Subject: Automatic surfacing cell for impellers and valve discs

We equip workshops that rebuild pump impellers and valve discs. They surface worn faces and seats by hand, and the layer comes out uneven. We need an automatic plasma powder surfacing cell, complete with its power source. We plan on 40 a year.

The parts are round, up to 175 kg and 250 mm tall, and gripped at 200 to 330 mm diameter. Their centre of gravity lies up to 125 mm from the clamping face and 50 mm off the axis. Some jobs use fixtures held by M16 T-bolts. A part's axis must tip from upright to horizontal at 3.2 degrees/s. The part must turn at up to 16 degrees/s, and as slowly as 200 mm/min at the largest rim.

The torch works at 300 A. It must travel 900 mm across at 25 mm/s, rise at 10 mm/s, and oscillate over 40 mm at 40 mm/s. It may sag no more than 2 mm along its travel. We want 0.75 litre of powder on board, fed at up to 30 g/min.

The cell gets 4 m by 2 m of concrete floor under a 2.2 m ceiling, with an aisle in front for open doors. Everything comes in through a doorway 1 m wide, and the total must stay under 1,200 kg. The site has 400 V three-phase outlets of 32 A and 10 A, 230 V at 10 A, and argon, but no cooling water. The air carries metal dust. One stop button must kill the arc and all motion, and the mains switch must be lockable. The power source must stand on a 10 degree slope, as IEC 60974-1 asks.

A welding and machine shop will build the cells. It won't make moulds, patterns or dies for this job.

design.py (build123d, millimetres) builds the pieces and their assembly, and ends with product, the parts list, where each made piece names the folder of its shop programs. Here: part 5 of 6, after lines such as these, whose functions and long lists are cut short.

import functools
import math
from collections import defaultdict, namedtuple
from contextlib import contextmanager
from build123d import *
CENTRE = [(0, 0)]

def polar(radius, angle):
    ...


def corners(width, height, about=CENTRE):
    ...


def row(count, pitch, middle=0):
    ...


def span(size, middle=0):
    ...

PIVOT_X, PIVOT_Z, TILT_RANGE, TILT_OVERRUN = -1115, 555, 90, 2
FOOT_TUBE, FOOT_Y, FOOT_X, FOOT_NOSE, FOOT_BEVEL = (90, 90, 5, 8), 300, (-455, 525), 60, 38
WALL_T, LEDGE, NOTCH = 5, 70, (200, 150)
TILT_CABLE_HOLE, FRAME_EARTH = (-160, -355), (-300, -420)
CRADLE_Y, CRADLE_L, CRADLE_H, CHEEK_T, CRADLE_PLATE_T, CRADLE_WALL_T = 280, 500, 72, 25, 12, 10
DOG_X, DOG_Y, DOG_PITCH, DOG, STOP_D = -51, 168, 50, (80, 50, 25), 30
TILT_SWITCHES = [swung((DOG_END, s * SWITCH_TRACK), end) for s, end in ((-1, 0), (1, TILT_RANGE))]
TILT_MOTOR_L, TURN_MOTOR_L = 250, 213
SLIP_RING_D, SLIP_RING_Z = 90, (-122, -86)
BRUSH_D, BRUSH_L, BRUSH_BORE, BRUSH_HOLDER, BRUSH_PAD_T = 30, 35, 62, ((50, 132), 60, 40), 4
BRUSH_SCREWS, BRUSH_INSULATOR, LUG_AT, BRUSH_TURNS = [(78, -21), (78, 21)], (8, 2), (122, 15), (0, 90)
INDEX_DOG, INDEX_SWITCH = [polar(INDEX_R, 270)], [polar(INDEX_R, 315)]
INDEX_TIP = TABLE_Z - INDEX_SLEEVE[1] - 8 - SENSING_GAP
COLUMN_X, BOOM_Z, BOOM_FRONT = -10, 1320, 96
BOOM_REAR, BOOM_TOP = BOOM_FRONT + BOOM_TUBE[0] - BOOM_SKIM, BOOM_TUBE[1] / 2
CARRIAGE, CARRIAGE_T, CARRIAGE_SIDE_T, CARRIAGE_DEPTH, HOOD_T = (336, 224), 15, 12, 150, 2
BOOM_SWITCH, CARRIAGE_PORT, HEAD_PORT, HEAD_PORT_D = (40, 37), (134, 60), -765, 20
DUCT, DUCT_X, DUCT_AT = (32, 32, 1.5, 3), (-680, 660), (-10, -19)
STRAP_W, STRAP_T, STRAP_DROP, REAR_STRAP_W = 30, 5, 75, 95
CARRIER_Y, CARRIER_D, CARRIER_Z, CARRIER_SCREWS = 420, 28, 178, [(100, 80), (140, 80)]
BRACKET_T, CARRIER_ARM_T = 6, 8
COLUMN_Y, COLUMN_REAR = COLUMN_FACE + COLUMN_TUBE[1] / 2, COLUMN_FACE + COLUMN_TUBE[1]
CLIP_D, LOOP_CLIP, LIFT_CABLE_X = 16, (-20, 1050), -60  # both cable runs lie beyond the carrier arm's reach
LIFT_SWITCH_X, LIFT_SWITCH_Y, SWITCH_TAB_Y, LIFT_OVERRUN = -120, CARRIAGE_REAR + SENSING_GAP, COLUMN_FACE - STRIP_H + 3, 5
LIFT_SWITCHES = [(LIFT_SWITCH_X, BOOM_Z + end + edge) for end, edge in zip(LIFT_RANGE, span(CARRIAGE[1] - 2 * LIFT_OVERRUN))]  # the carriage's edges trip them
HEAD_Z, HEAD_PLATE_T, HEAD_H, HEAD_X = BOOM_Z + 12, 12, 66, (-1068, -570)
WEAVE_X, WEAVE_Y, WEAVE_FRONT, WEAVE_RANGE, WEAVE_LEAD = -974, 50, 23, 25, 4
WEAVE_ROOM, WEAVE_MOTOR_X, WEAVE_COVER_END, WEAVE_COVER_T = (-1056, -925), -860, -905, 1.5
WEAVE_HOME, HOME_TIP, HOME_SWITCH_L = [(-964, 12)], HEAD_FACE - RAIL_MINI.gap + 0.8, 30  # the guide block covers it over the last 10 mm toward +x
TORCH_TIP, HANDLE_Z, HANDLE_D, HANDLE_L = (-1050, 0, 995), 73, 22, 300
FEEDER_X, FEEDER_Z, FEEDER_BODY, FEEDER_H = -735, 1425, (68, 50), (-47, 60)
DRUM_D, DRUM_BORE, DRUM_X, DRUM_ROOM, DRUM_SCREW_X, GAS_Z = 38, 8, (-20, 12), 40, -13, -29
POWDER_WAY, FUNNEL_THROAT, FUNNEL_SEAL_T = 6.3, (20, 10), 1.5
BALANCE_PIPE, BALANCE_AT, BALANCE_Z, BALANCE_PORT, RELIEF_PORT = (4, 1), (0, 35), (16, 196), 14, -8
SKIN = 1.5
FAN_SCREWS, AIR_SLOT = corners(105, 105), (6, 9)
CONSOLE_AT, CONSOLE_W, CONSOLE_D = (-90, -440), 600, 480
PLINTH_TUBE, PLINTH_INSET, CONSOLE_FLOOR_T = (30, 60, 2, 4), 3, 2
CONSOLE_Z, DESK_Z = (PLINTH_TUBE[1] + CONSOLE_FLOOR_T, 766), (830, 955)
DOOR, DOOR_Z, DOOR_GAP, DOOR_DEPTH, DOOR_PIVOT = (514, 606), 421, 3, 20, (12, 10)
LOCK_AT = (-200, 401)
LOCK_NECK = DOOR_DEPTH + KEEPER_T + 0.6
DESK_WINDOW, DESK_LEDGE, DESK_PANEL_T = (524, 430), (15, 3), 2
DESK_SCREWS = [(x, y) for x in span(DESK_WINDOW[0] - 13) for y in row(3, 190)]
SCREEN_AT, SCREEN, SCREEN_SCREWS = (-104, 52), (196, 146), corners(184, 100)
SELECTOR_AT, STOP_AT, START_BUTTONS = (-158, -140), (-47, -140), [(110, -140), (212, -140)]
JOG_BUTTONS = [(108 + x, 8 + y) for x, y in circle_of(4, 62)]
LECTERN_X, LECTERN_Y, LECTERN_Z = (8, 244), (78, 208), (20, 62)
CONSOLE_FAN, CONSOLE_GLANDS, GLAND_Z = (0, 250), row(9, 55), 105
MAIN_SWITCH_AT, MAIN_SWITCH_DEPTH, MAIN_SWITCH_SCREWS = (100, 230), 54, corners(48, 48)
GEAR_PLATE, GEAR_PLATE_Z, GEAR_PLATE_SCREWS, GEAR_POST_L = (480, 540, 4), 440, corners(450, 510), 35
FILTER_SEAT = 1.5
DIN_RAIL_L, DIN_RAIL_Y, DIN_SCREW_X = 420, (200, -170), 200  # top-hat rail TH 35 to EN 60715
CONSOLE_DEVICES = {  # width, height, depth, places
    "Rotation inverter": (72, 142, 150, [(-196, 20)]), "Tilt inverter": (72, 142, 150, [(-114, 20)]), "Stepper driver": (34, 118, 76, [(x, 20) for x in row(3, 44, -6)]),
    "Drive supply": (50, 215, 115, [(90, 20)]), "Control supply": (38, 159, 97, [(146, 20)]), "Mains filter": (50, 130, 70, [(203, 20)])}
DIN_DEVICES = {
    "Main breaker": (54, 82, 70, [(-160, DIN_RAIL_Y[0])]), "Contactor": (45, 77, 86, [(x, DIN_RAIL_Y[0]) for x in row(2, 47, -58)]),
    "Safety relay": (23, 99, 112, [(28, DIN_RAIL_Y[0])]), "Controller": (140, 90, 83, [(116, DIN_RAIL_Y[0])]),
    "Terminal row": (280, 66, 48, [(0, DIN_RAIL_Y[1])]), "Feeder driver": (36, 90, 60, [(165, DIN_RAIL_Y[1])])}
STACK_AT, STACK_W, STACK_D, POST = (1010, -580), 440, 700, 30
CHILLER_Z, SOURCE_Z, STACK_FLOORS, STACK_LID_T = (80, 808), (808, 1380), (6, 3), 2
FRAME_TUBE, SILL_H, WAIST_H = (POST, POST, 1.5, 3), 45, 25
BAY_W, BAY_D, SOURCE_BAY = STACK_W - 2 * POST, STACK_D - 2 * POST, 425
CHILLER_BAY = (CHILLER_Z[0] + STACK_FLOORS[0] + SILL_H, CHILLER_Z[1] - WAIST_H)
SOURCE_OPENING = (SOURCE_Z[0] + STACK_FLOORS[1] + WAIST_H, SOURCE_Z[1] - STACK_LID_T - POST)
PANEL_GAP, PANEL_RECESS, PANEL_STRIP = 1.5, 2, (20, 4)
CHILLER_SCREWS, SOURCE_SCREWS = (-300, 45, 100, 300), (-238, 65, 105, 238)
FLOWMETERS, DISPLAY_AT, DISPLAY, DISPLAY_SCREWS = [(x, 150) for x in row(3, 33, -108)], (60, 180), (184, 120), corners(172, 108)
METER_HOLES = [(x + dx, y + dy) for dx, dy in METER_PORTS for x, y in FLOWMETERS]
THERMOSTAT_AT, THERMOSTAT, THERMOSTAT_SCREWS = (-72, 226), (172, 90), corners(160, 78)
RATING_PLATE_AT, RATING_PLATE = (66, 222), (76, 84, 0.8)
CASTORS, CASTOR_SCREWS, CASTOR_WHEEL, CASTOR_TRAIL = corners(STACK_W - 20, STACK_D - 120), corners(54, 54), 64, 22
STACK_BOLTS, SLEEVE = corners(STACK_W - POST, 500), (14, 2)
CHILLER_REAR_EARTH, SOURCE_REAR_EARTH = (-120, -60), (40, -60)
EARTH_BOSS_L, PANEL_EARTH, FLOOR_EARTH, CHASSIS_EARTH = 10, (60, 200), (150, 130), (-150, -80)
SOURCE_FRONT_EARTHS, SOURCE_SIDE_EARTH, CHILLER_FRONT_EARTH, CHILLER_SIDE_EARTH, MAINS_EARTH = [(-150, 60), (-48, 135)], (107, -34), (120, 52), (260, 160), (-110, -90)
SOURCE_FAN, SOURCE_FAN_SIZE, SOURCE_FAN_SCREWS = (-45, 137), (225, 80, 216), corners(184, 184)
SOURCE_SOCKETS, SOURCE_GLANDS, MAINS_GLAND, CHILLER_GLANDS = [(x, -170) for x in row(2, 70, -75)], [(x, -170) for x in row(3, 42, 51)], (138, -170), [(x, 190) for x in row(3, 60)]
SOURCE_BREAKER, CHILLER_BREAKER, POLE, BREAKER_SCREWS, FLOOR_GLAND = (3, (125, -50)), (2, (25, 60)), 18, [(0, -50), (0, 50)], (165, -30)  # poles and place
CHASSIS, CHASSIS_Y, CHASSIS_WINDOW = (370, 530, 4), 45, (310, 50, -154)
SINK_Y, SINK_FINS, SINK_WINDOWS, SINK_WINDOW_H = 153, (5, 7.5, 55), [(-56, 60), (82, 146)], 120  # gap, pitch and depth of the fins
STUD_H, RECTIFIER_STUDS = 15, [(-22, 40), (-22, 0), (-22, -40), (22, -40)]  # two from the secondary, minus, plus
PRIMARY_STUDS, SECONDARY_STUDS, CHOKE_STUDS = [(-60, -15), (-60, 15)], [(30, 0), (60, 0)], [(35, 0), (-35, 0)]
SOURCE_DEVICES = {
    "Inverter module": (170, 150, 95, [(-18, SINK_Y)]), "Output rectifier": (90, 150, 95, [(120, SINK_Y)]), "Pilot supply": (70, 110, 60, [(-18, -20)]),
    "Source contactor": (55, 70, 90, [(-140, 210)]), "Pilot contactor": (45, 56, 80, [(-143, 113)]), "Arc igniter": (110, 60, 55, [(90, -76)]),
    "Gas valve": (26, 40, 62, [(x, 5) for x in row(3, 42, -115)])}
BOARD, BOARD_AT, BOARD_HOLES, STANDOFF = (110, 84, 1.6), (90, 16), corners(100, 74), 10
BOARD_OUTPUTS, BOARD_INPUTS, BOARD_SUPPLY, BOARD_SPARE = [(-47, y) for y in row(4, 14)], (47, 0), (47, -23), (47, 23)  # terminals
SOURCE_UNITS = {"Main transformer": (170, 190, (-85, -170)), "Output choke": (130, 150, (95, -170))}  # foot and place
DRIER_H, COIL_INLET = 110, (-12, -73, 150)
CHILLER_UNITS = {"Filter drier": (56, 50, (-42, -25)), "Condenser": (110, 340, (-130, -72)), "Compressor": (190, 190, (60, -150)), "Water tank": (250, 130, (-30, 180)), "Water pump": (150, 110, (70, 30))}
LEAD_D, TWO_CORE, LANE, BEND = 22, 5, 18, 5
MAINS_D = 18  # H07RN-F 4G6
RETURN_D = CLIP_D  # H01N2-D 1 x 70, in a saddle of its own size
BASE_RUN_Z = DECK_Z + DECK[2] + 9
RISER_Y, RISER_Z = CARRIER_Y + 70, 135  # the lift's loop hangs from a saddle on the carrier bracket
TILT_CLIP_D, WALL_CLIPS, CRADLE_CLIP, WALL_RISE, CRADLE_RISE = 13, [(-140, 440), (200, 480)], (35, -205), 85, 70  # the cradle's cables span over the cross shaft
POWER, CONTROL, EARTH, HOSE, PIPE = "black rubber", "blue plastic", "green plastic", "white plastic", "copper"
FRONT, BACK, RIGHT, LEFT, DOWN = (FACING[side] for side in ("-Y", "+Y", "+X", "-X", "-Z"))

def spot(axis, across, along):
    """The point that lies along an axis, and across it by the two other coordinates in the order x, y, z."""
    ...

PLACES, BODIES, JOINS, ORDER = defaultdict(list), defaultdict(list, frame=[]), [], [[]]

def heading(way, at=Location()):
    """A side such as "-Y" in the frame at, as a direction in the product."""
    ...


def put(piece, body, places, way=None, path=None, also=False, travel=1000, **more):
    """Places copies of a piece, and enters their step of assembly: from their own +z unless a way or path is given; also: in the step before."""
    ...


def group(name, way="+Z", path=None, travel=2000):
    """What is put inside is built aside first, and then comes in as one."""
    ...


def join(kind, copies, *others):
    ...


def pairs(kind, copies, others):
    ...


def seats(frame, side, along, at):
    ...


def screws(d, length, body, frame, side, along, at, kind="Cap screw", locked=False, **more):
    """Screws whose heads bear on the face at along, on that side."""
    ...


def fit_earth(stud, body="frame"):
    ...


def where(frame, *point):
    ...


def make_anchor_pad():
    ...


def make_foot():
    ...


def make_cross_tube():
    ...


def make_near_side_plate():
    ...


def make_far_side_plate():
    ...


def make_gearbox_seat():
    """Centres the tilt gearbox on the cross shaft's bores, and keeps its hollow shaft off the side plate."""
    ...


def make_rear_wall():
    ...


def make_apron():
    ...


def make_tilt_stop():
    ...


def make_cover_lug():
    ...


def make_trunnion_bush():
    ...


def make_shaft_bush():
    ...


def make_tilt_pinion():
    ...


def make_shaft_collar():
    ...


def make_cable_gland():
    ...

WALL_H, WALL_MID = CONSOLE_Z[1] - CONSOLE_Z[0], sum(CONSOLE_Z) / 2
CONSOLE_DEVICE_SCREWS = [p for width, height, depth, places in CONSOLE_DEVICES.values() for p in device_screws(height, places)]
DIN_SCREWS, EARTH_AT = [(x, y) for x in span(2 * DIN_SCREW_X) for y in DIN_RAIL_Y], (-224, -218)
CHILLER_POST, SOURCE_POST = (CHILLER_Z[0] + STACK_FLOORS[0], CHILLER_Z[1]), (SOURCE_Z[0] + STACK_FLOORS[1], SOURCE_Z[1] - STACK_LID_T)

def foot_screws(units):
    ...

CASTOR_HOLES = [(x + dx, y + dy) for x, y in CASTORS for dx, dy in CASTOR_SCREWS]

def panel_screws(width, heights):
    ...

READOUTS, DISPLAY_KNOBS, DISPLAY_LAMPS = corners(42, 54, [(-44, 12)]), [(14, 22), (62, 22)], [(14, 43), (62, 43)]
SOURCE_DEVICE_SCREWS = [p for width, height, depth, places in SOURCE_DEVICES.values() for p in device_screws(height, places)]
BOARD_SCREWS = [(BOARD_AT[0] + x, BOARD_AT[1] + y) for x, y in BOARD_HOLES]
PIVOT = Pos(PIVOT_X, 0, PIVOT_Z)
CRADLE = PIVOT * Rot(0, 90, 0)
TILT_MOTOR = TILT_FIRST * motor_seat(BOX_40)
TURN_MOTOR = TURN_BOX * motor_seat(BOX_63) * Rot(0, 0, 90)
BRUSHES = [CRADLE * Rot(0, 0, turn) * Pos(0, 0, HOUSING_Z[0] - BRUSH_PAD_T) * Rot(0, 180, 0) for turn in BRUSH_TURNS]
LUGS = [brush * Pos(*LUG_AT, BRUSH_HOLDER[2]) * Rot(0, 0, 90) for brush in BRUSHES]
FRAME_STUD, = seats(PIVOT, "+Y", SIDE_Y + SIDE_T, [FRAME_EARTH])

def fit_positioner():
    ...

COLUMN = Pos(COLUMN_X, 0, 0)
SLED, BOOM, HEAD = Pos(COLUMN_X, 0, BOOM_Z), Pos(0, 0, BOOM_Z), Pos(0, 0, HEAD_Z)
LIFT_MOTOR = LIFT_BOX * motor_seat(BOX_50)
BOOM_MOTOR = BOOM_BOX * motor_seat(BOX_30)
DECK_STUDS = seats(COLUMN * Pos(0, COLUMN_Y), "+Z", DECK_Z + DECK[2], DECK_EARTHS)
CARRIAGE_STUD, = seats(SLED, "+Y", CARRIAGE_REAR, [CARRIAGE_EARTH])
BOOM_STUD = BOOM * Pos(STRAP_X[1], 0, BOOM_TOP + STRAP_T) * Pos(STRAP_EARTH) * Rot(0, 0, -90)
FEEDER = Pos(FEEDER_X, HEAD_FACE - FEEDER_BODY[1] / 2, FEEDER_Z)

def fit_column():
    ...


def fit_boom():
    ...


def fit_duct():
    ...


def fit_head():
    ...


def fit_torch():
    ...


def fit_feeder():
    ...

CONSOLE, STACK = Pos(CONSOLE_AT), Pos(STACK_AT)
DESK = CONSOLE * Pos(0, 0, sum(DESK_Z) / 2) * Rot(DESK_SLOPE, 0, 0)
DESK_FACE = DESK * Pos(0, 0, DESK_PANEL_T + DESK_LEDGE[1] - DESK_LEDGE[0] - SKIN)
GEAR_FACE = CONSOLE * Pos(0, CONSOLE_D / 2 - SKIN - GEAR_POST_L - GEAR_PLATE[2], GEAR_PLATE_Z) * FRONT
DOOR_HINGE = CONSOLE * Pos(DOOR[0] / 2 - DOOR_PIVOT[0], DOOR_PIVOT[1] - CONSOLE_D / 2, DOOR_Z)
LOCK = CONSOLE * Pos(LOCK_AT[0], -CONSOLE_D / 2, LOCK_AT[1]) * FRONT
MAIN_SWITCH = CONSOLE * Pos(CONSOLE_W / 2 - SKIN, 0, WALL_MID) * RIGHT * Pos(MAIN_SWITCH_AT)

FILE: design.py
CHASSIS_FACE = STACK * Pos(0, CHASSIS_Y, SOURCE_POST[0] + CHASSIS[1] / 2) * FRONT
MULLION_Y = SOURCE_BAY - BAY_D / 2 + POST / 2


def bays(heights, side_middle, rear):
    """Where the front, left, right and rear panels of one frame seat."""
    level, seat = STACK * Pos(0, 0, sum(heights) / 2), Pos(0, 0, -PANEL_RECESS - SKIN)
    return [level * at * seat for at in (Pos(0, -STACK_D / 2) * FRONT, Pos(-STACK_W / 2, side_middle) * LEFT, Pos(STACK_W / 2, side_middle) * RIGHT, Pos(0, rear) * BACK)]


CHILLER_BAYS, SOURCE_BAYS = bays(CHILLER_BAY, 0, STACK_D / 2), bays(SOURCE_OPENING, (SOURCE_BAY - BAY_D) / 2, MULLION_Y + POST / 2)
THERMOSTAT_BACK = CHILLER_BAYS[0] * Pos(*THERMOSTAT_AT, SKIN - 40)
CONSOLE_STUD, SOURCE_STUD = GEAR_FACE * Pos(EARTH_AT), CHASSIS_FACE * Pos(CHASSIS_EARTH)
CHILLER_STUD = STACK * Pos(*FLOOR_EARTH, CHILLER_POST[0])
EXPANSION_VALVE = STACK * Pos(*CHILLER_UNITS["Water tank"][2], CHILLER_POST[0]) * Pos(COIL_INLET) * FRONT
MAINS_STUD = CHASSIS_FACE * Pos(MAINS_EARTH) * Rot(0, 0, -90)


def panel_stud(bay, x, y):
    return bay * Pos(x, y) * DOWN * Pos(0, 0, EARTH_BOSS_L)


PANEL_STUD, CHILLER_FRONT_STUD = (panel_stud(CHILLER_BAYS[0], *at) for at in (PANEL_EARTH, CHILLER_FRONT_EARTH))
CHILLER_REAR_STUD, SOURCE_REAR_STUD = panel_stud(CHILLER_BAYS[3], *CHILLER_REAR_EARTH), panel_stud(SOURCE_BAYS[3], *SOURCE_REAR_EARTH)
SOURCE_FRONT_STUDS = [panel_stud(SOURCE_BAYS[0], *at) for at in SOURCE_FRONT_EARTHS]
SOURCE_SIDE_STUDS, CHILLER_SIDE_STUDS = ([panel_stud(frames[1], -x, y), panel_stud(frames[2], x, y)]
                                         for frames, (x, y) in ((SOURCE_BAYS, SOURCE_SIDE_EARTH), (CHILLER_BAYS, CHILLER_SIDE_EARTH)))


def through_panel(piece, nut, frame, faces, at, path=None):
    """Fittings that go through a panel from its +z side, with a nut behind it."""
    put(piece, "frame", seats(frame, "+Z", faces[1], at), travel=60)
    put(nut, "frame", seats(frame, "-Z", faces[0], at), travel=45, path=path)


def fit_devices(devices, frame, screws_at):
    for name, (width, height, depth, places) in devices.items():
        put(name, "frame", seats(frame, "+Z", 0, places))
    screws(4, 8, "frame", frame, "+Z", 2, screws_at, "Button screw")


def fit_console():
    back, plinth_z = CONSOLE * Pos(0, CONSOLE_D / 2, WALL_MID) * FRONT, PLINTH_TUBE[1] / 2
    inset = 2 * PLINTH_INSET + PLINTH_TUBE[0]
    with group("console cabinet"):  # stitch welded, seams ground
        floor, = put("Console floor", "frame", CONSOLE * Pos(0, 0, PLINTH_TUBE[1]))
        join("weld", put("Plinth rail", "frame", [CONSOLE * Pos(0, y, plinth_z) * RIGHT for y in span(CONSOLE_D - inset)], "-Z"), floor)
        join("weld", put("Plinth side", "frame", [CONSOLE * Pos(x, 0, plinth_z) * FRONT for x in span(CONSOLE_W - inset)], "-Z"), floor)
        front, = join("weld", put("Console front", "frame", CONSOLE * Pos(0, -CONSOLE_D / 2, WALL_MID) * BACK, "+Z"), floor)
        lugs = join("weld", put("Hinge lug", "frame", [DOOR_HINGE * Pos(0, 0, z) for z in (-DOOR[1] / 2 - 8, DOOR[1] / 2 + 9)], "+Y"), front)
        join("weld", put("Door keeper", "frame", CONSOLE * Pos(-DOOR[0] / 2 - DOOR_GAP, -CONSOLE_D / 2, LOCK_AT[1]), "+Y"), front)
        rear, = join("weld", put("Console back", "frame", back, "+Z"), floor)
        join("weld", put("Gear plate post", "frame", seats(GEAR_FACE, "+Z", -GEAR_PLATE[2] - GEAR_POST_L, GEAR_PLATE_SCREWS)), rear)
        join("weld", put("Console left side", "frame", CONSOLE * Pos(SKIN - CONSOLE_W / 2, 0, WALL_MID) * LEFT), front, rear)
        join("weld", put("Console right side", "frame", CONSOLE * Pos(CONSOLE_W / 2 - SKIN, 0, WALL_MID) * RIGHT), front, rear)
        with group("desk"):
            desk, = join("weld", put("Desk top", "frame", CONSOLE), front, rear)
            for piece, turns, reach in (("Desk side ledge", (90, 270), DESK_WINDOW[0]), ("Desk long ledge", (0, 180), DESK_WINDOW[1])):
                places = [DESK * Rot(0, 0, turn) * Pos(0, -reach / 2 - DESK_LEDGE[1], -SKIN - DESK_LEDGE[0]) for turn in turns]
                join("weld", put(piece, "frame", places, path=[[25 * v for v in heading("-Z", DESK)], [CONSOLE_W, 0, 0]]), desk)
            for x, side in zip(span(CONSOLE_W - SKIN), ("-X", "+X")):
                join("weld", put("Desk cheek", "frame", CONSOLE * Pos(x, 0, CONSOLE_Z[1]) * RIGHT, side), desk)
    fan = back * Pos(CONSOLE_FAN)  # blows filtered air in; the louvres let it out
    put("Cabinet fan", "frame", fan * Pos(0, 0, SKIN))
    put("Dust filter", "frame", fan * DOWN, travel=100)
    screws(4, 35, "frame", fan, "-Z", -FILTER_SEAT, FAN_SCREWS, path=[[0, 50, 0], [0, 0, 1000]])
    put("Fan nut", "frame", seats(fan, "+Z", SKIN + 25, FAN_SCREWS), travel=20)
    put("Main switch", "frame", MAIN_SWITCH, path=[[-200, 0, 0], [0, -1000, 0]])
    put("Main switch handle", "frame", MAIN_SWITCH * Pos(0, 0, SKIN), travel=100)
    screws(4, 12, "frame", MAIN_SWITCH, "+Z", SKIN + 3, MAIN_SWITCH_SCREWS)
    through_panel("Cable gland", "Gland nut", CONSOLE * Pos(0, CONSOLE_D / 2, GLAND_Z) * BACK, (-SKIN, 0), [(x, 0) for x in CONSOLE_GLANDS], [[0, -200, 0], [0, 0, 1000]])
    with group("switchgear", "-Y"):
        put("Gear plate", "frame", GEAR_FACE)
        rails = put("Top hat rail", "frame", [GEAR_FACE * Pos(0, y) for y in DIN_RAIL_Y])
        screws(4, 8, "frame", GEAR_FACE, "+Z", 1, DIN_SCREWS, "Button screw")
        fit_earth(CONSOLE_STUD)
        for name, (width, height, depth, places) in DIN_DEVICES.items():
            join("snap", put(name, "frame", seats(GEAR_FACE, "+Z", 0, places)), rails[DIN_RAIL_Y.index(places[0][1])])
        fit_devices(CONSOLE_DEVICES, GEAR_FACE, CONSOLE_DEVICE_SCREWS)
    screws(6, 12, "frame", GEAR_FACE, "+Z", 0, GEAR_PLATE_SCREWS)
    with group("door", "-Y"):
        put("Console door", "door", CONSOLE * Pos(0, -CONSOLE_D / 2, DOOR_Z) * BACK)
        put("Lock body", "door", LOCK)
        put("Lock barrel", "lock", LOCK, also=True)
        put("Button nut", "door", seats(LOCK, "-Z", -SKIN, CENTRE))
    through_desk = [[0, 80, 0], [0, 0, 1200]]
    for lug, turn, s in zip(lugs, (Location(), DOWN), (1, -1)):
        join("press", put("Hinge pin", "frame", DOOR_HINGE * turn * Pos(0, 0, -DOOR[1] / 2 - 16), path=[[0, 0, 30 * s], *through_desk]), lug)
    put("Lock tongue", "lock", LOCK, path=[[0, 30, 0], [60, 0, 0], *through_desk])
    screws(5, 10, "lock", LOCK, "-Z", -LOCK_NECK - 3.1, CENTRE, "Button screw", locked=True, path=through_desk)
    with group("control desk", heading("+Z", DESK)):
        panel, = put("Desk panel", "frame", DESK_FACE)
        rest, = join("weld", put("Document rest", "frame", DESK_FACE), panel)
        rise = math.degrees(math.atan2(LECTERN_Z[1] - LECTERN_Z[0], LECTERN_Y[1] - LECTERN_Y[0]))
        join("weld", put("Document hood", "frame", DESK_FACE * Pos(0, LECTERN_Y[1], LECTERN_Z[1]) * Rot(rise, 0, 0) * Pos(0, -6)), rest)
        put("Screen case", "frame", DESK_FACE * Pos(SCREEN_AT))
        put("Screen glass", "frame", DESK_FACE * Pos(SCREEN_AT), also=True)
        screws(4, 8, "frame", DESK_FACE * Pos(SCREEN_AT), "-Z", -DESK_PANEL_T, SCREEN_SCREWS, "Button screw")
        for piece, at in (("Emergency stop button", [STOP_AT]), ("Mode selector", [SELECTOR_AT]), ("Start button", START_BUTTONS), ("Jog button", JOG_BUTTONS)):
            through_panel(piece, "Button nut", DESK_FACE, (-DESK_PANEL_T, 0), at)
    screws(3, 6, "frame", DESK_FACE, "+Z", 0, DESK_SCREWS, "Button screw")


def weld_frame(floor, post, heights, rails):
    """Four posts on a floor sheet, and rings of rails (kind, height of the middle) between them."""
    posts = join("weld", put(post, "frame", seats(STACK, "+Z", sum(heights) / 2, corners(STACK_W - POST, STACK_D - POST))), floor)
    longs = []
    for kind, z in rails:
        for k, (x, y) in enumerate(zip(span(STACK_W - POST), span(STACK_D - POST))):
            longs += join("weld", put("Long " + kind, "frame", STACK * Pos(x, 0, z) * FRONT, "+Z"), *posts[2 * k:2 * k + 2])
            join("weld", put("Short " + kind, "frame", STACK * Pos(0, y, z) * RIGHT, "+Z"), *posts[k::2])
            if kind == "waist rail":
                join("weld", put("Crush sleeve", "frame", seats(STACK, "+Z", z, STACK_BOLTS[2 * k:2 * k + 2])), longs[-1])
    return posts, longs


def weld_strips(piece, frames, widths, uprights):
    for frame, width, pair in zip(frames, widths, uprights):
        pairs("weld", put(piece, "frame", [frame * Pos(x, 0) for x in span(width - PANEL_STRIP[0])], travel=100), pair)


def screw_panel(frame, width, heights):
    screws(4, 8, "frame", frame, "+Z", SKIN, panel_screws(width, heights), "Button screw")


def earth_panel(panel, stud):
    join("weld", put("Earth boss", "frame", stud * Pos(0, 0, -EARTH_BOSS_L)), panel)
    fit_earth(stud)

def fit_breaker(piece, seat):
    put(piece, "frame", seat, "-Y")
    screws(4, 8, "frame", seat, "+Z", SKIN, BREAKER_SCREWS, "Button screw")


def fit_units(units, z):
    for name, (width, depth, at) in units.items():
        put(name, "frame", STACK * Pos(*at, z))
        screws(6, 10, "frame", STACK, "+Z", z + 3, foot_screws({name: units[name]}), locked=True)


def fit_chiller():
    front, left, right, rear = CHILLER_BAYS
    with group("chiller"):
        floor, = put("Chiller floor", "frame", STACK * Pos(0, 0, CHILLER_Z[0]))
        (a, b, c, d), longs = weld_frame(floor, "Chiller post", CHILLER_POST, [("sill", CHILLER_BAY[0] - SILL_H / 2), ("waist rail", CHILLER_BAY[1] + WAIST_H / 2)])
        weld_strips("Chiller strip", CHILLER_BAYS, (BAY_W, BAY_D, BAY_D, BAY_W), ((a, c), (b, a), (c, d), (d, b)))
        castors = [STACK * Pos(*at, CHILLER_Z[0]) * Rot(0, 0, turn) for at, turn in zip(CASTORS, (0, -90, 0, 0))]
        put("Castor fork", "frame", castors, "-Z")
        put("Castor wheel", "frame", [at * Pos(CASTOR_TRAIL, 0, CASTOR_WHEEL / 2 - CHILLER_Z[0]) * FRONT for at in castors], also=True)
        screws(6, 10, "frame", STACK, "-Z", CHILLER_Z[0] - 3, CASTOR_HOLES, locked=True, travel=100)
        fit_earth(CHILLER_STUD)
        fit_units(CHILLER_UNITS, CHILLER_POST[0])
        put("Expansion valve", "frame", EXPANSION_VALVE, path=[[0, -15, 0], [0, 0, 1000]])
        with group("chiller front", "-Y"):
            earth_panel(*put("Chiller front panel", "frame", front), CHILLER_FRONT_STUD)
        with group("chiller controls", "-Y"):
            face = front * Pos(*THERMOSTAT_AT, SKIN)
            panel, = put("Chiller control panel", "frame", front)
            earth_panel(panel, PANEL_STUD)
            join("glue", put("Rating plate", "frame", front * Pos(*RATING_PLATE_AT, SKIN)), panel)
            case, = put("Thermostat case", "frame", face)
            join("glue", put("Thermostat key", "frame", seats(face, "+Z", 6, [(-2, 18), (-2, -22), (54, 2)]), also=True), case)  # keys and lamps come as one with the case
            join("glue", put("Thermostat lamp", "frame", seats(face, "+Z", 6, [(-60, y) for y in row(5, 13)]), also=True), case)
            screws(3, 6, "frame", face, "-Z", -SKIN, THERMOSTAT_SCREWS)
        screw_panel(front, BAY_W, CHILLER_SCREWS)
        with group("chiller back", "+Y"):
            earth_panel(*put("Chiller rear panel", "frame", rear), CHILLER_REAR_STUD)
            through_panel("Cable gland", "Gland nut", rear, (0, SKIN), CHILLER_GLANDS)
            fit_breaker("Chiller breaker", rear * Pos(CHILLER_BREAKER[1]))
        screw_panel(rear, BAY_W, CHILLER_SCREWS[::3])


def fit_source():
    front, left, right, rear = SOURCE_BAYS
    levels = [("waist rail", SOURCE_OPENING[0] - WAIST_H / 2), ("top rail", SOURCE_OPENING[1] + POST / 2)]
    with group("power source"):
        floor, = put("Source floor", "frame", STACK * Pos(0, 0, SOURCE_Z[0]))
        (a, b, c, d), longs = weld_frame(floor, "Source post", SOURCE_POST, levels)
        b, d = (join("weld", put("Source mullion", "frame", STACK * Pos(x, MULLION_Y, sum(SOURCE_OPENING) / 2), side), *longs[k::2])[0]
                for k, (x, side) in enumerate(zip(span(STACK_W - POST), ("-X", "+X"))))
        for (kind, z), rails in zip(levels, (longs[:2], longs[2:])):
            join("weld", put("Short " + kind, "frame", STACK * Pos(0, MULLION_Y, z) * RIGHT, "+Z"), *rails)
        join("weld", put("Source chassis", "frame", CHASSIS_FACE * Rot(0, 180, 0), "+Z"), floor)
        weld_strips("Source strip", SOURCE_BAYS, (BAY_W, SOURCE_BAY, SOURCE_BAY, BAY_W), ((a, c), (b, a), (c, d), (d, b)))
        join("weld", put("Source lid", "frame", STACK * Pos(0, 0, SOURCE_POST[1])), *longs[2:])
        fit_devices(SOURCE_DEVICES, CHASSIS_FACE, SOURCE_DEVICE_SCREWS)
        fit_earth(SOURCE_STUD)
        put("Mains earth terminal", "frame", MAINS_STUD)
        screws(6, 10, "frame", MAINS_STUD, "+Z", 1, CENTRE, locked=True)
        through_panel("Cable gland", "Gland nut", STACK, (SOURCE_Z[0], SOURCE_POST[0]), [FLOOR_GLAND])
        put("Board spacer", "frame", seats(CHASSIS_FACE, "+Z", 0, BOARD_SCREWS))
        put("Sequence board", "frame", CHASSIS_FACE * Pos(*BOARD_AT, STANDOFF))
        screws(3, 6, "frame", CHASSIS_FACE, "+Z", STANDOFF + BOARD[2], BOARD_SCREWS)
        for name, (width, depth, at) in SOURCE_UNITS.items():
            put(name, "frame", STACK * Pos(*at, SOURCE_POST[0]), path=[[0, 0, 40], [0, -600, 0]])
        screws(6, 16, "frame", STACK, "+Z", SOURCE_POST[0] + 3, foot_screws(SOURCE_UNITS), path=[[0, 0, 200], [0, -600, 0]])
        put("Transformer nut", "frame", seats(STACK, "-Z", SOURCE_Z[0], foot_screws(SOURCE_UNITS)))
    screws(8, 65, "frame", STACK, "+Z", SOURCE_OPENING[0], STACK_BOLTS)
    put("Stack nut", "frame", seats(STACK, "-Z", CHILLER_BAY[1], STACK_BOLTS), travel=25)
    with group("source front", "-Y"):
        earth_panel(*put("Source front panel", "frame", front), SOURCE_FRONT_STUDS[0])
    with group("source controls", "-Y"):
        face = front * Pos(*DISPLAY_AT, SKIN)
        earth_panel(*put("Source control panel", "frame", front), SOURCE_FRONT_STUDS[1])
        meters = put("Flowmeter", "frame", seats(front, "+Z", SKIN, FLOWMETERS))
        pairs("press", put("Flowmeter knob", "frame", seats(front, "+Z", SKIN, FLOWMETERS), also=True), meters)  # they turn with their needles
        put("Switch nut", "frame", seats(front, "-Z", 0, METER_HOLES))
        put("Display case", "frame", face)
        for piece, at in (("Display readout", READOUTS), ("Display knob", DISPLAY_KNOBS), ("Display lamp", DISPLAY_LAMPS)):
            put(piece, "frame", seats(face, "+Z", 6, at), also=True)
        screws(3, 6, "frame", face, "-Z", -SKIN, DISPLAY_SCREWS)
    screw_panel(front, BAY_W, SOURCE_SCREWS)
    with group("source back", "+Y"):
        earth_panel(*put("Source rear panel", "frame", rear), SOURCE_REAR_STUD)
        fan = rear * Pos(SOURCE_FAN)
        put("Source fan", "frame", fan * DOWN)
        put("Source filter", "frame", fan * Pos(0, 0, SKIN))
        screws(4, 16, "frame", fan, "+Z", SKIN + FILTER_SEAT, SOURCE_FAN_SCREWS)
        put("Fan nut", "frame", seats(fan, "-Z", -6, SOURCE_FAN_SCREWS), travel=100)
        through_panel("Mains gland", "Mains gland nut", rear, (0, SKIN), [MAINS_GLAND])
        through_panel("Welding socket", "Button nut", rear, (0, SKIN), SOURCE_SOCKETS)
        through_panel("Cable gland", "Gland nut", rear, (0, SKIN), SOURCE_GLANDS)
        fit_breaker("Source breaker", rear * Pos(SOURCE_BREAKER[1]))
    screw_panel(rear, BAY_W, SOURCE_SCREWS[::3])
    sides = [("Source side panel", left), ("Source side panel", right), ("Chiller side panel", CHILLER_BAYS[1]), ("Chiller side panel", CHILLER_BAYS[2] * Pos(0, 0, SKIN) * Rot(0, 180, 0))]
    for (piece, at), stud, (hand, way) in zip(sides, SOURCE_SIDE_STUDS + CHILLER_SIDE_STUDS, 2 * [("left", "-X"), ("right", "+X")]):
        with group(f"{hand} {piece.lower()}", way, travel=300):
            earth_panel(*put(piece, "frame", at), stud)
    for source_side, chiller_side in zip(SOURCE_BAYS[1:3], CHILLER_BAYS[1:3]):
        screw_panel(source_side, SOURCE_BAY, SOURCE_SCREWS[::3])
        screw_panel(chiller_side, BAY_D, CHILLER_SCREWS[:2] + CHILLER_SCREWS[3:])


def cable(d, *route, finish=POWER, r=None):
    """A cable along its corners, which are rounded; a name in the route is the body that holds the corners after it."""
    body, held = "frame", []
    for item in route:
        if isinstance(item, str):
            body = item
        else:
            held.append((body, Vector(item)))
    legs = [b - a for (_, a), (_, b) in zip(held, held[1:])]
    needs = [0, *(math.tan(math.radians(a.get_angle(b)) / 2) for a, b in zip(legs, legs[1:])), 0]
    room = [0.98 * leg.length / max(a + b, 0.01) for leg, a, b in zip(legs, needs, needs[1:])]
    through = [(*held[0], legs[0])]
    for k, (body, corner) in enumerate(held[1:-1]):
        back = needs[k + 1] * min(r or BEND * d, room[k], room[k + 1])
        if back > 0.5:
            through += [(body, corner - legs[k].normalized() * back, legs[k]), (body, corner + legs[k + 1].normalized() * back, legs[k + 1])]
    through.append((*held[-1], legs[-1]))
    return {"d": d, "finish": finish, "through": [[body, tuple(at), tuple(way.normalized())] for body, at, way in through]}


def strip_way(devices, name, way, k=0):
    """A terminal in the front strip of a cased unit, on its mounting plate."""
    width, height, depth, places = devices[name]
    return places[k][0] - width / 5, places[k][1] + 7.5 * way, depth + 10


def rail_way(name, side, way=0, k=0):
    """A terminal above (1) or below (-1) on a unit of a top-hat rail."""
    width, height, depth, places = DIN_DEVICES[name]
    return places[k][0] + 11 * way, places[k][1] + side * (height / 2 - 7), 0.65 * depth


def jumper(frame, a, b, high, d=4, finish=POWER):
    return cable(d, *(where(frame, *point) for point in (a, (*a[:2], high), (*b[:2], high), b)), finish=finish)


def from_stud(stud, high=70):
    return [where(stud, 0, 19, 2.5), where(stud, 0, 31, 2.5), where(stud, 0, 31, high)]


def earth_wire(stud, *route, high=70):
    return cable(3, *from_stud(stud, high), *route, finish=EARTH)


def from_console(terminal, gland, aside=0):
    """From a terminal of the gear plate, out by a gland and up onto the column's base."""
    x, start, front = CONSOLE_AT[0] + CONSOLE_GLANDS[gland] + aside, where(GEAR_FACE, *terminal), where(GEAR_FACE, *terminal[:2], 215 + 6 * gland)
    return [start, front, (x, front[1], GLAND_Z), (x, -110, GLAND_Z), (x, -20, BASE_RUN_Z)]


def to_positioner(lane):
    """Along the floor, over the far foot and the apron, and in under the cradle."""
    s = lane * LANE
    return [(-880 - s, 480 + s, 8), (-930 - s, 430, 8), (-930 - s, 385, 112), (-930 - s, 130 + s, 112), (-1000 - s / 3, 70 + s, 200), (-1095, 70 + s, 232), (-1190, 70 + s, 150)]


def over_base(lane):
    s = lane * LANE
    return [(-310 + s, 100, BASE_RUN_Z), (-310 + s, 600 + s, BASE_RUN_Z), (-475, 600 + s, BASE_RUN_Z), (-490, 600 + s, 8), (-560, 480 + s, 8)]


def positioner_cables():
    tilt, turn = (where(motor, 0, 88, -132) for motor in (TILT_MOTOR, TURN_MOTOR))
    hole_z, socket = PIVOT_Z + TILT_CABLE_HOLE[1], where(SOURCE_BAYS[3], *SOURCE_SOCKETS[0], SKIN + 2)
    switches = [where(PIVOT, x, CRADLE_Y + DOG[2] + 52, z) for x, z in TILT_SWITCHES]
    stud, far, braid = where(FRAME_STUD, 0, 0, 0), BRUSH_HOLDER[0][1], BRUSH_HOLDER[2] / 2
    index, blower = where(CRADLE, *INDEX_SWITCH[0], INDEX_TIP - 50), where(TURN_MOTOR, 0, 42.5, 6 - TURN_MOTOR_L)

    def up_wall(k, aside, off):
        y, level = WALL_CLIPS[k]
        return [(PIVOT_X + FOOT_X[0] + WALL_T + off, y + aside, z) for z in (150, level + WALL_RISE - off)]

    def to_cradle(lane):
        """From the rear wall to a saddle beside the tilt axis; the span between them bends with the tilt, clear of shaft and gears."""
        aside, off = 7 * lane, 2 if lane else 8
        x, y, z = where(CRADLE * Pos(CRADLE_CLIP), 0, aside, -off)
        return [*over_base(lane), *to_positioner(lane), *up_wall(0, aside, off), "cradle", (x, y, z + CRADLE_RISE - off), (x, y, 430 if lane else 460)]

    return [
        cable(10, *from_console(strip_way(CONSOLE_DEVICES, "Tilt inverter", -4), 1), *over_base(1), *to_positioner(1), (tilt[0], 0, hole_z), (*tilt[:2], hole_z), tilt),
        earth_wire(DECK_STUDS[0], *from_console(rail_way("Terminal row", -1, 9.5), 5, 3.6)[::-1]),
        earth_wire(FRAME_STUD, (stud[0], 440, 2), (stud[0], 528, 2), *over_base(2.7)[:1:-1], *(where(DECK_STUDS[1], 0, y, 2.5) for y in (45, 19))),
        *[cable(7, "cradle", *(where(brush, *p) for p in ((SLIP_RING_D / 2 + BRUSH_L, 0, braid), (far + 24, 0, braid), (far + 24, LUG_AT[1], 2 * braid + 4), (far, LUG_AT[1], 2 * braid + 4))), finish="tin")
          for brush in BRUSHES],
        cable(11, "cradle", where(LUGS[1], 40, 0, 7), where(LUGS[0], -sum(LUG_AT), 0, 7), where(LUGS[0], -10, 0, 7)),
        cable(10, *from_console(strip_way(CONSOLE_DEVICES, "Rotation inverter", -4), 0), *to_cradle(0), (turn[0], -215, turn[2]), turn),
        cable(4, *from_console(rail_way("Terminal row", -1, -9), 2, -4.2), *to_cradle(0.5), (-1200, *index[1:]), index),
        cable(4, *from_console(rail_way("Terminal row", -1, -4), 3, -4.2), *to_cradle(-0.5), (blower[0], -224, blower[2]), blower),
        *[cable(4, *from_console(rail_way("Terminal row", -1, k - 8), 2, 4.2 * k), *over_base(2 + k / 3), (x, 516 + 6 * k, 3), (x, y + 30, 3), (x, y + 30, z), (x, y, z))
          for k, (x, y, z) in enumerate(switches)],
        cable(RETURN_D, socket, (socket[0], -150, socket[2]), (socket[0], -150, 8), (socket[0], 730, 8), (-500, 730, 8), over_base(3)[-1], *to_positioner(3), *up_wall(1, 0, RETURN_D / 2),
              "cradle", where(LUGS[0], 170, 0, RETURN_D / 2), where(LUGS[0], 40, 0, RETURN_D / 2))]


def manipulator_cables():
    lift, boom, weave = where(LIFT_MOTOR, 0, 0, -125), where(BOOM_MOTOR, 0, 0, -92), (WEAVE_MOTOR_X + 56, WEAVE_Y, HEAD_Z)
    drivers = [strip_way(CONSOLE_DEVICES, "Stepper driver", -3, k) for k in range(3)]
    eye, (port_x, _, port_z) = where(SLED, CARRIAGE[0] / 2 + BRACKET_T + 5, CARRIER_Y, CARRIER_Z), where(SLED, CARRIAGE_PORT[0], 0, CARRIAGE_PORT[1])
    rest_z, tube_y = BOOM_Z + BOOM_TOP + STRAP_T + CARRIER_ARM_T + CARRIER_D / 2, BOOM_FRONT + 23
    loop = [(1105, CARRIER_Y, eye[2] - 8), "boom", (1105, CARRIER_Y, rest_z)]

    def up_column(k, high=eye[2]):
        """Up to the saddle behind the column, and on by a hanging loop that gives the lift its stroke."""
        aside, off = ((-3.6, 4), (3.6, 4), (0, 10.5), (4.8, 10))[k]
        lane, x, y, top = 180 + 11 * k, COLUMN_X + LOOP_CLIP[0] + aside, COLUMN_REAR + off, LOOP_CLIP[1] + 90 - off
        riser, back, low = COLUMN_X + (CARRIAGE[0] - CLIP_D) / 2 - aside, RISER_Y + 6 - off, 640 + aside
        return [(lane, 110, BASE_RUN_Z), (lane, 540, BASE_RUN_Z), (x, 540, BASE_RUN_Z), (x, y, 480), (x, y, top), (x, back, top), (x, back, low),
                (riser, back, low), "carriage", (riser, back, high)]

    def to_head(k, z):
        """Rises behind the carrier arm's sweep, and runs through the conduit to the boom's rear end."""
        return [*up_column(k), (82 + 10 * k, CARRIER_Y, eye[2]), *loop, (550, CARRIER_Y, rest_z), (550, CARRIER_Y, z), (780, CARRIER_Y, z), (780, tube_y, z)]
    left, right = (where(SLED, x, *BOOM_SWITCH) for x in span(CARRIAGE[0] - 101))
    home, lift_x = where(HEAD, *spot("Y", WEAVE_HOME[0], HOME_TIP + HOME_SWITCH_L)), COLUMN_X + LIFT_CABLE_X
    return [
        cable(10, *from_console(drivers[0], 4), (-195, 110, BASE_RUN_Z), (-195, 510, BASE_RUN_Z), (lift_x, 510, BASE_RUN_Z), (lift_x, COLUMN_REAR + 8, 480), (lift_x, COLUMN_REAR + 8, 1600), (lift[0], 490, 1700), (lift[0], 490, lift[2]), lift),
        *[cable(4, *from_console(rail_way("Terminal row", -1, k - 3), 3, 4.2 * k), (-220 + 6 * k, 110, BASE_RUN_Z), (-220 + 6 * k, 275 - 6 * k, BASE_RUN_Z), (-114, 275 - 6 * k, 330),
                (-114, 275 - 6 * k, z - 80), where(COLUMN, x, 275 - 6 * k, z), where(COLUMN, x, LIFT_SWITCH_Y + 50, z)) for k, (x, z) in enumerate(LIFT_SWITCHES[::-1])],
        cable(7, *from_console(drivers[1], 5, -1.6), *up_column(0), (port_x, 360, port_z + 60), (port_x, 280, port_z),
              (port_x, boom[1], port_z), (*boom[:2], port_z)),
        earth_wire(DECK_STUDS[0], *up_column(3, 1150), *from_stud(CARRIAGE_STUD, 260)[::-1], high=12),
        earth_wire(DECK_STUDS[0], *to_head(3, 1338), *(where(BOOM_STUD, 0, y, 2.5) for y in (55, 19)), high=12),
        cable(3, "carriage", left, (left[0] + 8, *left[1:]), (-95, 24, 1342), (80, 24, 1342), (120, 66, 1346), (120, 66, 1380), (boom[0], 66, 1380)),
        cable(3, "carriage", right, (right[0] - 13, *right[1:]), (right[0] - 13, right[1], 1392), (125, right[1], 1392), (125, 75, 1392), (boom[0], 75, 1392)),
        cable(7, *from_console(drivers[2], 6, -2.6), *to_head(1, 1312), (HEAD_PORT + 60, tube_y, 1312), (HEAD_PORT, tube_y, HEAD_Z), (HEAD_PORT, WEAVE_Y, HEAD_Z), weave),
        cable(3, "boom", home, (home[0], 130, home[2]), (HEAD_PORT - 6, 130, HEAD_Z), (HEAD_PORT - 6, WEAVE_Y + 8, HEAD_Z), (weave[0], WEAVE_Y + 8, HEAD_Z)),
        cable(5, *from_console(rail_way("Feeder driver", -1), 6, 3.6), *to_head(2, 1328), (-845, tube_y, 1328), (-845, tube_y, FEEDER_Z), where(FEEDER, -110, 18.5, 0)),
        cable(CARRIER_D, "carriage", eye, *loop, (600, CARRIER_Y, rest_z))]


def torch_cables():
    socket, handle = where(SOURCE_BAYS[3], *SOURCE_SOCKETS[1], SKIN + 26), where(Pos(TORCH_TIP), HANDLE_L, 0, HANDLE_Z)
    y, z = DUCT_AT[0], BOOM_Z + DUCT_AT[1]
    powder, gas = where(FEEDER, 0, 0, FEEDER_H[0] - 15), where(FEEDER, FEEDER_BODY[0] / 2 + 15, 0, GAS_Z)
    pipe = FEEDER_H[1] + FUNNEL_SEAL_T + BALANCE_Z[0]
    balance = [*((*p, BALANCE_PORT) for p in ((FEEDER_BODY[0] / 2 + 15, 0), (70, 0), (70, 62), (0, 62))), (*BALANCE_AT, pipe - 8), (*BALANCE_AT, pipe)]
    return [
        cable(LEAD_D, socket, (socket[0], -100, socket[2]), (1090, 70, 585), (640, 90, 590), (585, 90, 770), (755, 90, 990), "boom", (745, 40, 1150), (728, y, z), (-770, y, z), (-690, 0, 1160),
              "torch", (-585, 0, 1020), (handle[0] + 20, 0, handle[2]), handle, r=3 * LEAD_D),
        cable(6, "boom", powder, (*powder[:2], 1320), (-724, 16, 1250), (-690, 14, 1160), "torch", (-600, 14, 1035), (handle[0], 7, handle[2]), r=45),
        cable(6, "boom", gas, (gas[0] + 24, *gas[1:]), (gas[0] + 24, 8, gas[2]), (-712, 8, gas[2]), (-712, 0, z - 10), finish=HOSE),
        cable(6, "boom", *(where(FEEDER, *p) for p in balance), finish=HOSE)]


def console_wires():
    def unit(name, way, k=0):
        return strip_way(CONSOLE_DEVICES, name, way, k)

    def to_desk(at, depth, terminal):
        return cable(4, where(DESK_FACE, *at, -depth), where(DESK_FACE, *at, -depth - 50), where(GEAR_FACE, *terminal[:2], 150), where(GEAR_FACE, *terminal), finish=CONTROL)
    breaker, earth, fan = rail_way("Main breaker", 1), rail_way("Terminal row", -1, -9.5), (CONSOLE_FAN[0], WALL_MID + CONSOLE_FAN[1] + 60 - GEAR_PLATE_Z, -25)
    inverters = ("Rotation inverter", "Tilt inverter")
    feed, load = ([where(MAIN_SWITCH, 0, s * y, -40) for y in (27, 70)] for s in (-1, 1))
    inlet = from_console(breaker, 8)[2:]
    power = [(rail_way("Main breaker", -1), unit("Mains filter", 4), 190), (unit("Mains filter", 2), rail_way("Contactor", 1, 0, 1), 160), (unit("Mains filter", 0), unit("Control supply", 5), 135),
             (rail_way("Contactor", -1, 0, 1), rail_way("Contactor", 1), 110), (rail_way("Contactor", -1, 1), unit("Drive supply", 8), 150),
             *((rail_way("Contactor", -1, k - 1), unit(name, 4), 185) for k, name in enumerate(inverters)),
             *((unit("Drive supply", 2 * k - 2), unit("Stepper driver", 0, k), 150) for k in range(3))]
    control = [(unit("Control supply", -5), rail_way("Terminal row", 1, 8), 140), (unit("Control supply", 1), rail_way("Controller", -1, 4), 130), (unit("Control supply", 3), rail_way("Safety relay", -1), 145),
               *((rail_way("Safety relay", 1, -0.5), rail_way("Contactor", 1, 1, k), 125) for k in range(2)),
               *((rail_way("Safety relay", -1, -0.3), unit(name, 2.5), 210) for name in inverters),
               (rail_way("Safety relay", -1, 0.7), rail_way("Feeder driver", 1, -0.5), 140), (rail_way("Safety relay", -1, -0.7), rail_way("Terminal row", 1, 10), 155),
               (rail_way("Controller", -1, 3), rail_way("Feeder driver", 1, 0.5), 125), (rail_way("Controller", -1, 2), rail_way("Terminal row", 1, 9), 140),
               *((rail_way("Controller", -1, k - 1), unit(name, 1), 200) for k, name in enumerate(inverters)),
               *((rail_way("Controller", -1, k - 4), unit("Stepper driver", 3, k), 165) for k in range(3))]
    return [
        cable(12, *feed, (feed[0][0], inlet[0][1], 300), *inlet, (240, 100, BASE_RUN_Z), (240, 720, BASE_RUN_Z), (240, 790, 6), (240, 900, 6)),
        cable(8, *load, where(GEAR_FACE, breaker[0], breaker[1] + 40, 190), where(GEAR_FACE, *breaker[:2], 130), where(GEAR_FACE, *breaker)),
        earth_wire(CONSOLE_STUD, where(GEAR_FACE, *earth[:2], 70), where(GEAR_FACE, *earth)),
        cable(TWO_CORE, *(where(GEAR_FACE, *p) for p in (fan, (fan[0], fan[1] + 20, fan[2]), (fan[0], fan[1] + 20, 110), (*rail_way("Controller", 1, -2)[:2], 110), rail_way("Controller", 1, -2))), finish=CONTROL),
        *[jumper(GEAR_FACE, *link) for link in power], *[jumper(GEAR_FACE, *link, 3, CONTROL) for link in control],
        to_desk(STOP_AT, 42, rail_way("Safety relay", 1, 0.5)), to_desk(SCREEN_AT, 32, rail_way("Controller", 1, -1)),
        *[to_desk(at, 42, rail_way("Controller", 1, 0.7 * k)) for k, at in enumerate([SELECTOR_AT, *JOG_BUTTONS, *START_BUTTONS])]]


def source_wires():
    def unit(name, way):
        return strip_way(SOURCE_DEVICES, name, way)

    def board(terminal):
        return BOARD_AT[0] + terminal[0], BOARD_AT[1] + terminal[1], STANDOFF + BOARD[2]

    def inside(*points):
        return [where(CHASSIS_FACE, *point) for point in points]

    def from_floor(gland, high, floor=7):
        x, y, z = where(SOURCE_BAYS[3], *gland, 0)
        return [(x + 150, 100, floor), (x, -160, floor), (x, -160, z), (x, STACK_AT[1] + CHASSIS_Y - high, z)]

    def to_lead(k):
        """Four in a bundle through the chassis window, and into the torch lead's sleeve."""
        x, y, z = where(SOURCE_BAYS[3] * Pos(SOURCE_GLANDS[0]), *polar(3.6, 90 * k), 0)
        return [(x, -780, z + 88), (x, -640, z + 88), (x, -640, z), (x, -380, z), (torch[0], -340, z)]
    def stud(name, at, above=0):
        width, depth, place = SOURCE_UNITS[name]
        return where(STACK * Pos(place), *at, SOURCE_POST[0] + width + STUD_H + above)

    def bridge(k, ahead=0):
        width, height, depth, (place,) = SOURCE_DEVICES["Output rectifier"]
        return where(CHASSIS_FACE * Pos(place), *RECTIFIER_STUDS[k], depth + STUD_H + ahead)

    work, torch = (where(SOURCE_BAYS[3], *at, SKIN - 42) for at in SOURCE_SOCKETS)
    valves, supply, earth, mains = SOURCE_DEVICES["Gas valve"][3], board(BOARD_SUPPLY), unit("Inverter module", -6), unit("Source contactor", 2)
    display, spare, (argon, link) = where(SOURCE_BAYS[0], *DISPLAY_AT, SKIN - 40), board(BOARD_SPARE), SOURCE_GLANDS[1:]
    meters, breaker = [where(SOURCE_BAYS[0], *at, SKIN - 14) for at in METER_HOLES], SOURCE_BAYS[3] * Pos(MAINS_GLAND[0], SOURCE_BREAKER[1][1], -50)
    fan, sheath = SOURCE_BAYS[3] * Pos(*SOURCE_FAN, -50), where(SOURCE_BAYS[3], *MAINS_GLAND, -8)
    sensor = (SOURCE_DEVICES["Output rectifier"][3][0][0], SINK_Y + 62, SOURCE_DEVICES["Output rectifier"][2])
    return [
        # Mains
        cable(MAINS_D, *from_floor(MAINS_GLAND, 0, 10)[:-1], sheath),
        cable(12, sheath, where(SOURCE_BAYS[3], *MAINS_GLAND, -50), where(breaker, 0, -41, 0)),
        cable(12, where(breaker, 0, 41, 0), where(breaker, 0, 322, 0), where(breaker, 0, 322, -215), *inside((mains[0] + 60, mains[1] - 10, 220), (*mains[:2], 145), mains), r=36),
        cable(6, where(breaker, -30, 41, 0), where(breaker, -30, SOURCE_FAN[1] - SOURCE_BREAKER[1][1], 0), where(fan, SOURCE_FAN_SIZE[0] / 2 - 1, 0, 0)),
        jumper(CHASSIS_FACE, unit("Source contactor", -1), unit("Inverter module", 5), 145, 12),
        jumper(CHASSIS_FACE, unit("Source contactor", -2.5), unit("Pilot contactor", 1.5), 120, TWO_CORE),
        jumper(CHASSIS_FACE, unit("Pilot contactor", -1.5), unit("Pilot supply", 0), 120, TWO_CORE),
        # Protective earth
        cable(5, sheath, *inside((-MAINS_GLAND[0], CHASSIS_WINDOW[2], 45)), *(where(MAINS_STUD, 0, y, z) for y, z in ((40, 45), (40, 3.5), (22, 3.5))), finish=EARTH),
        earth_wire(SOURCE_REAR_STUD, *inside(*((-SOURCE_REAR_EARTH[0], CHASSIS_WINDOW[2] + 15, z) for z in (-30, 40))), *from_stud(SOURCE_STUD, 40)[::-1], high=25),
        earth_wire(SOURCE_STUD, *inside((CHASSIS_EARTH[0], 40, 130), (*earth[:2], 130), earth)),
        *[earth_wire(panel, *from_stud(SOURCE_STUD, 300)[::-1], high=40) for panel in SOURCE_FRONT_STUDS],
        earth_wire(SOURCE_SIDE_STUDS[0], *from_stud(SOURCE_STUD, 45)[::-1], high=25),
        earth_wire(SOURCE_SIDE_STUDS[1], where(SOURCE_SIDE_STUDS[1], -80, 31, 25), *from_stud(SOURCE_STUD, 125)[::-1], high=25),
        # Welding circuit
        *[cable(6, *inside(unit("Inverter module", way), (*unit("Inverter module", way)[:2], 175)), stud("Main transformer", at, 120), stud("Main transformer", at))
          for way, at in zip((-1, -2), PRIMARY_STUDS)],
        *[cable(12, stud("Main transformer", at), (*stud("Main transformer", at)[:2], bridge(k)[2]), bridge(k, 105), bridge(k)) for k, at in enumerate(SECONDARY_STUDS)],
        cable(12, bridge(2), bridge(2, 105), stud("Output choke", CHOKE_STUDS[0], 65), stud("Output choke", CHOKE_STUDS[0])),
        cable(12, stud("Output choke", CHOKE_STUDS[1]), stud("Output choke", CHOKE_STUDS[1], 46), (torch[0], -672, torch[2] + 80), (torch[0], -672, torch[2]), torch),
        cable(12, bridge(3), bridge(3, 40), (work[0], bridge(3, 40)[1], work[2]), work),
        # Pilot arc and ignition
        cable(4, *inside(unit("Pilot supply", -3), (*unit("Pilot supply", -3)[:2], 105)), *to_lead(3)[2:]),
        jumper(CHASSIS_FACE, unit("Pilot supply", 3), unit("Arc igniter", 1), 95),
        cable(4, *inside(unit("Arc igniter", -2), (*unit("Arc igniter", -2)[:2], 100)), (torch[0] + 8, -635, torch[2]), (torch[0] + 8, *torch[1:])),
        # Control
        cable(8, *from_console(rail_way("Terminal row", -1, 9), 7), (222, 105, BASE_RUN_Z), (222, 640, BASE_RUN_Z), (222, 712, 120), (222, 712, 6), (1102, 712, 6), *from_floor(link, 80),
              *inside((*supply[:2], 80), supply)),
        *[cable(TWO_CORE, from_floor(link, 20)[-1], from_floor(link, high)[-1], *inside((*end[:2], high), end), finish=CONTROL)
          for end, high in ((board(BOARD_INPUTS), 100), (unit("Inverter module", -4), 140), (unit("Source contactor", 0.5), 122), (unit("Pilot contactor", -0.5), 130))],
        cable(TWO_CORE, *inside(unit("Inverter module", 1), (*unit("Inverter module", 1)[:2], 240)), (display[0] - 20, display[1] + 60, display[2]), (display[0] - 20, *display[1:]), finish=CONTROL),
        cable(8, where(THERMOSTAT_BACK, 66, 15, 0), where(THERMOSTAT_BACK, 66, 15, -60), *(where(STACK, *FLOOR_GLAND, z) for z in (720, 900)),
              *inside((*unit("Inverter module", 3.5)[:2], 195), unit("Inverter module", 3.5)), finish=CONTROL),
        jumper(CHASSIS_FACE, unit("Inverter module", 3), unit("Pilot contactor", 0.5), 130, TWO_CORE, CONTROL),
        jumper(CHASSIS_FACE, sensor, unit("Inverter module", 2), 130, TWO_CORE, CONTROL),
        jumper(CHASSIS_FACE, board(BOARD_OUTPUTS[3]), unit("Arc igniter", 2), 90, TWO_CORE, CONTROL),
        *[jumper(CHASSIS_FACE, board(way), (*at, SOURCE_DEVICES["Gas valve"][2]), 95 - 6 * k, TWO_CORE, CONTROL) for k, (way, at) in enumerate(zip(BOARD_OUTPUTS, valves))],
        cable(TWO_CORE, *inside(spare, (*spare[:2], 200)), (display[0], display[1] + 60, display[2]), display, finish=CONTROL),
        # Argon
        cable(6, *from_floor(argon, 15), *inside((valves[2][0], -120, 15), (valves[2][0], -15, 15)), finish=HOSE),
        *[cable(6, *inside((x, y - 20, 15), (x, y - 70, 15), (valves[2][0], y - 70, 15)), finish=HOSE) for x, y in valves[:2]],
        *[cable(6, *inside((x, y + 20, 15), (x, y + 55, 15), (x, y + 55, 260)), (meter[0], meter[1] + 50, meter[2]), meter, finish=HOSE) for (x, y), meter in zip(valves, meters)],
        *[cable(5, (x, y, z), (x, y + 40, z), (x + 16, y + 70, 1060), *to_lead(k), finish=HOSE) for k, (x, y, z) in enumerate(meters[3:])]]

def chiller_lines():
    drier, condenser, compressor, tank, pump = (STACK * Pos(*at, CHILLER_POST[0]) for width, depth, at in CHILLER_UNITS.values())
    flow, back, mains = (where(CHILLER_BAYS[3], *at, 0) for at in CHILLER_GLANDS)
    control, breaker, lead = THERMOSTAT_BACK, CHILLER_BAYS[3] * Pos(CHILLER_BREAKER[1]), where(SOURCE_BAYS[3], *SOURCE_SOCKETS[1], 350)

    def upright(frame, x, y, z, top):
        return [where(frame, x, y, z), where(frame, x, y, top)]

    def to_lead(gland):
        return [(gland[0], -320, gland[2]), (gland[0], -130, gland[2]), (lead[0] + 18, -25, 770)]
    return [
        cable(10, (mains[0] + 190, 100, 6), (mains[0], -140, 6), (mains[0], -140, mains[2]), where(CHILLER_BAYS[3], *CHILLER_GLANDS[2], -46), where(breaker, 0, 65, -46), where(breaker, 0, 41, -46)),
        cable(10, where(breaker, 0, -20, -58), where(breaker, 0, -20, -200), (mains[0] + 35, -700, mains[2]), where(control, 12, 0, -60), where(control, 12, 0, 0)),
        earth_wire(CHILLER_STUD, where(CHILLER_STUD, 0, 31, 560), where(control, 66, -20, -50), where(control, 66, -20, 0)),
        earth_wire(CHILLER_REAR_STUD, *from_stud(CHILLER_STUD)[::-1]),
        earth_wire(PANEL_STUD, where(control, 66, -10, -42), where(control, 66, -10, 0)),
        *[cable(5, *start, where(control, x, 0, -70), where(control, x, 0, 0)) for x, start in (
            (40, upright(compressor, 0, 0, 290, 400)), (55, upright(pump, 15, 0, 118, 480)), (28, [where(condenser, 70, 0, 400), where(condenser, 100, 0, 400)]))],
        cable(6, *upright(compressor, -25, 0, 288, 580), where(condenser, 5, -78, 580), finish=PIPE),
        cable(6, *upright(drier, 0, 0, DRIER_H, 150), where(condenser, 5, 47, 150), finish=PIPE),
        cable(6, where(drier, 0, 9.5, 25), *upright(drier, 0, 33, 25, 90), *(where(EXPANSION_VALVE, 0, y, 18) for y in (-60, -28)), finish=PIPE),
        cable(2, *(where(EXPANSION_VALVE, 0, y, 18) for y in (30, 245)), *upright(tank, 74, -30, 360, 395)[::-1], finish=PIPE),  # to its bulb on the suction pipe
        cable(8, *upright(tank, 80, -30, 360, 430), *upright(compressor, 0, 85, 270, 430)[::-1], finish=PIPE),
        cable(10, where(tank, -15, -63, 30), where(pump, -115, 0, 62), where(pump, -74, 0, 62), finish=HOSE),
        cable(10, *upright(pump, -62, 0, 135, flow[2] - CHILLER_POST[0]), *to_lead(flow), finish=HOSE),
        cable(10, *upright(tank, 50, 0, 359, 480), *to_lead(back), finish=HOSE)]


def hinge(name, on, moves, frame, **more):
    return {"name": name, "type": "hinge", "on": on, "moves": moves, "at": where(frame, 0, 0, 0), "axis": heading("+Z", frame), **more}


def slide(name, on, moves, at, way, travel, **more):
    return {"name": name, "type": "slide", "on": on, "moves": moves, "at": at, "axis": heading(way), "range": travel, **more}


def couple(follows, drive, ratio, *between, **more):
    return {"follows": follows, "drive": drive, "ratio": ratio, "between": between, **more}


def held(size, *points):
    return {"features": [{"at": at, "size": size} for at in points]}


if __name__ == "__main__":
    fit_positioner()
    fit_column()
    fit_boom()
    fit_head()
    fit_duct()
    fit_torch()
    fit_feeder()
    fit_console()
    fit_chiller()
    fit_source()
    assembly = Compound(children=[
        *[at * make_foot() for at in PLACES["Foot"]],  # Foot
        *[at * make_cross_tube() for at in PLACES["Cross tube"]],  # Cross tube
        *[at * make_anchor_pad() for at in PLACES["Anchor pad"]],  # Anchor pad
        *[at * make_near_side_plate() for at in PLACES["Near side plate"]],  # Near side plate
        *[at * make_far_side_plate() for at in PLACES["Far side plate"]],  # Far side plate
        *[at * make_rear_wall() for at in PLACES["Rear wall"]],  # Rear wall
        *[at * make_apron() for at in PLACES["Apron"]],  # Apron
        *[at * make_tilt_stop() for at in PLACES["Tilt stop"]],  # Tilt stop
        *[at * make_gearbox_seat() for at in PLACES["Gearbox seat"]],  # Gearbox seat
        *[at * make_cover_lug() for at in PLACES["Cover lug"]],  # Cover lug
        *[at * make_trunnion_bush() for at in PLACES["Trunnion bush"]],  # Trunnion bush
        *[at * make_shaft_bush() for at in PLACES["Shaft bush"]],  # Shaft bush
        *[at * make_cable_gland() for at in PLACES["Cable gland"]],  # Cable gland
        *[at * make_tilt_pinion() for at in PLACES["Tilt pinion"]],  # Tilt pinion
        *[at * make_shaft_collar() for at in PLACES["Shaft collar"]],  # Shaft collar
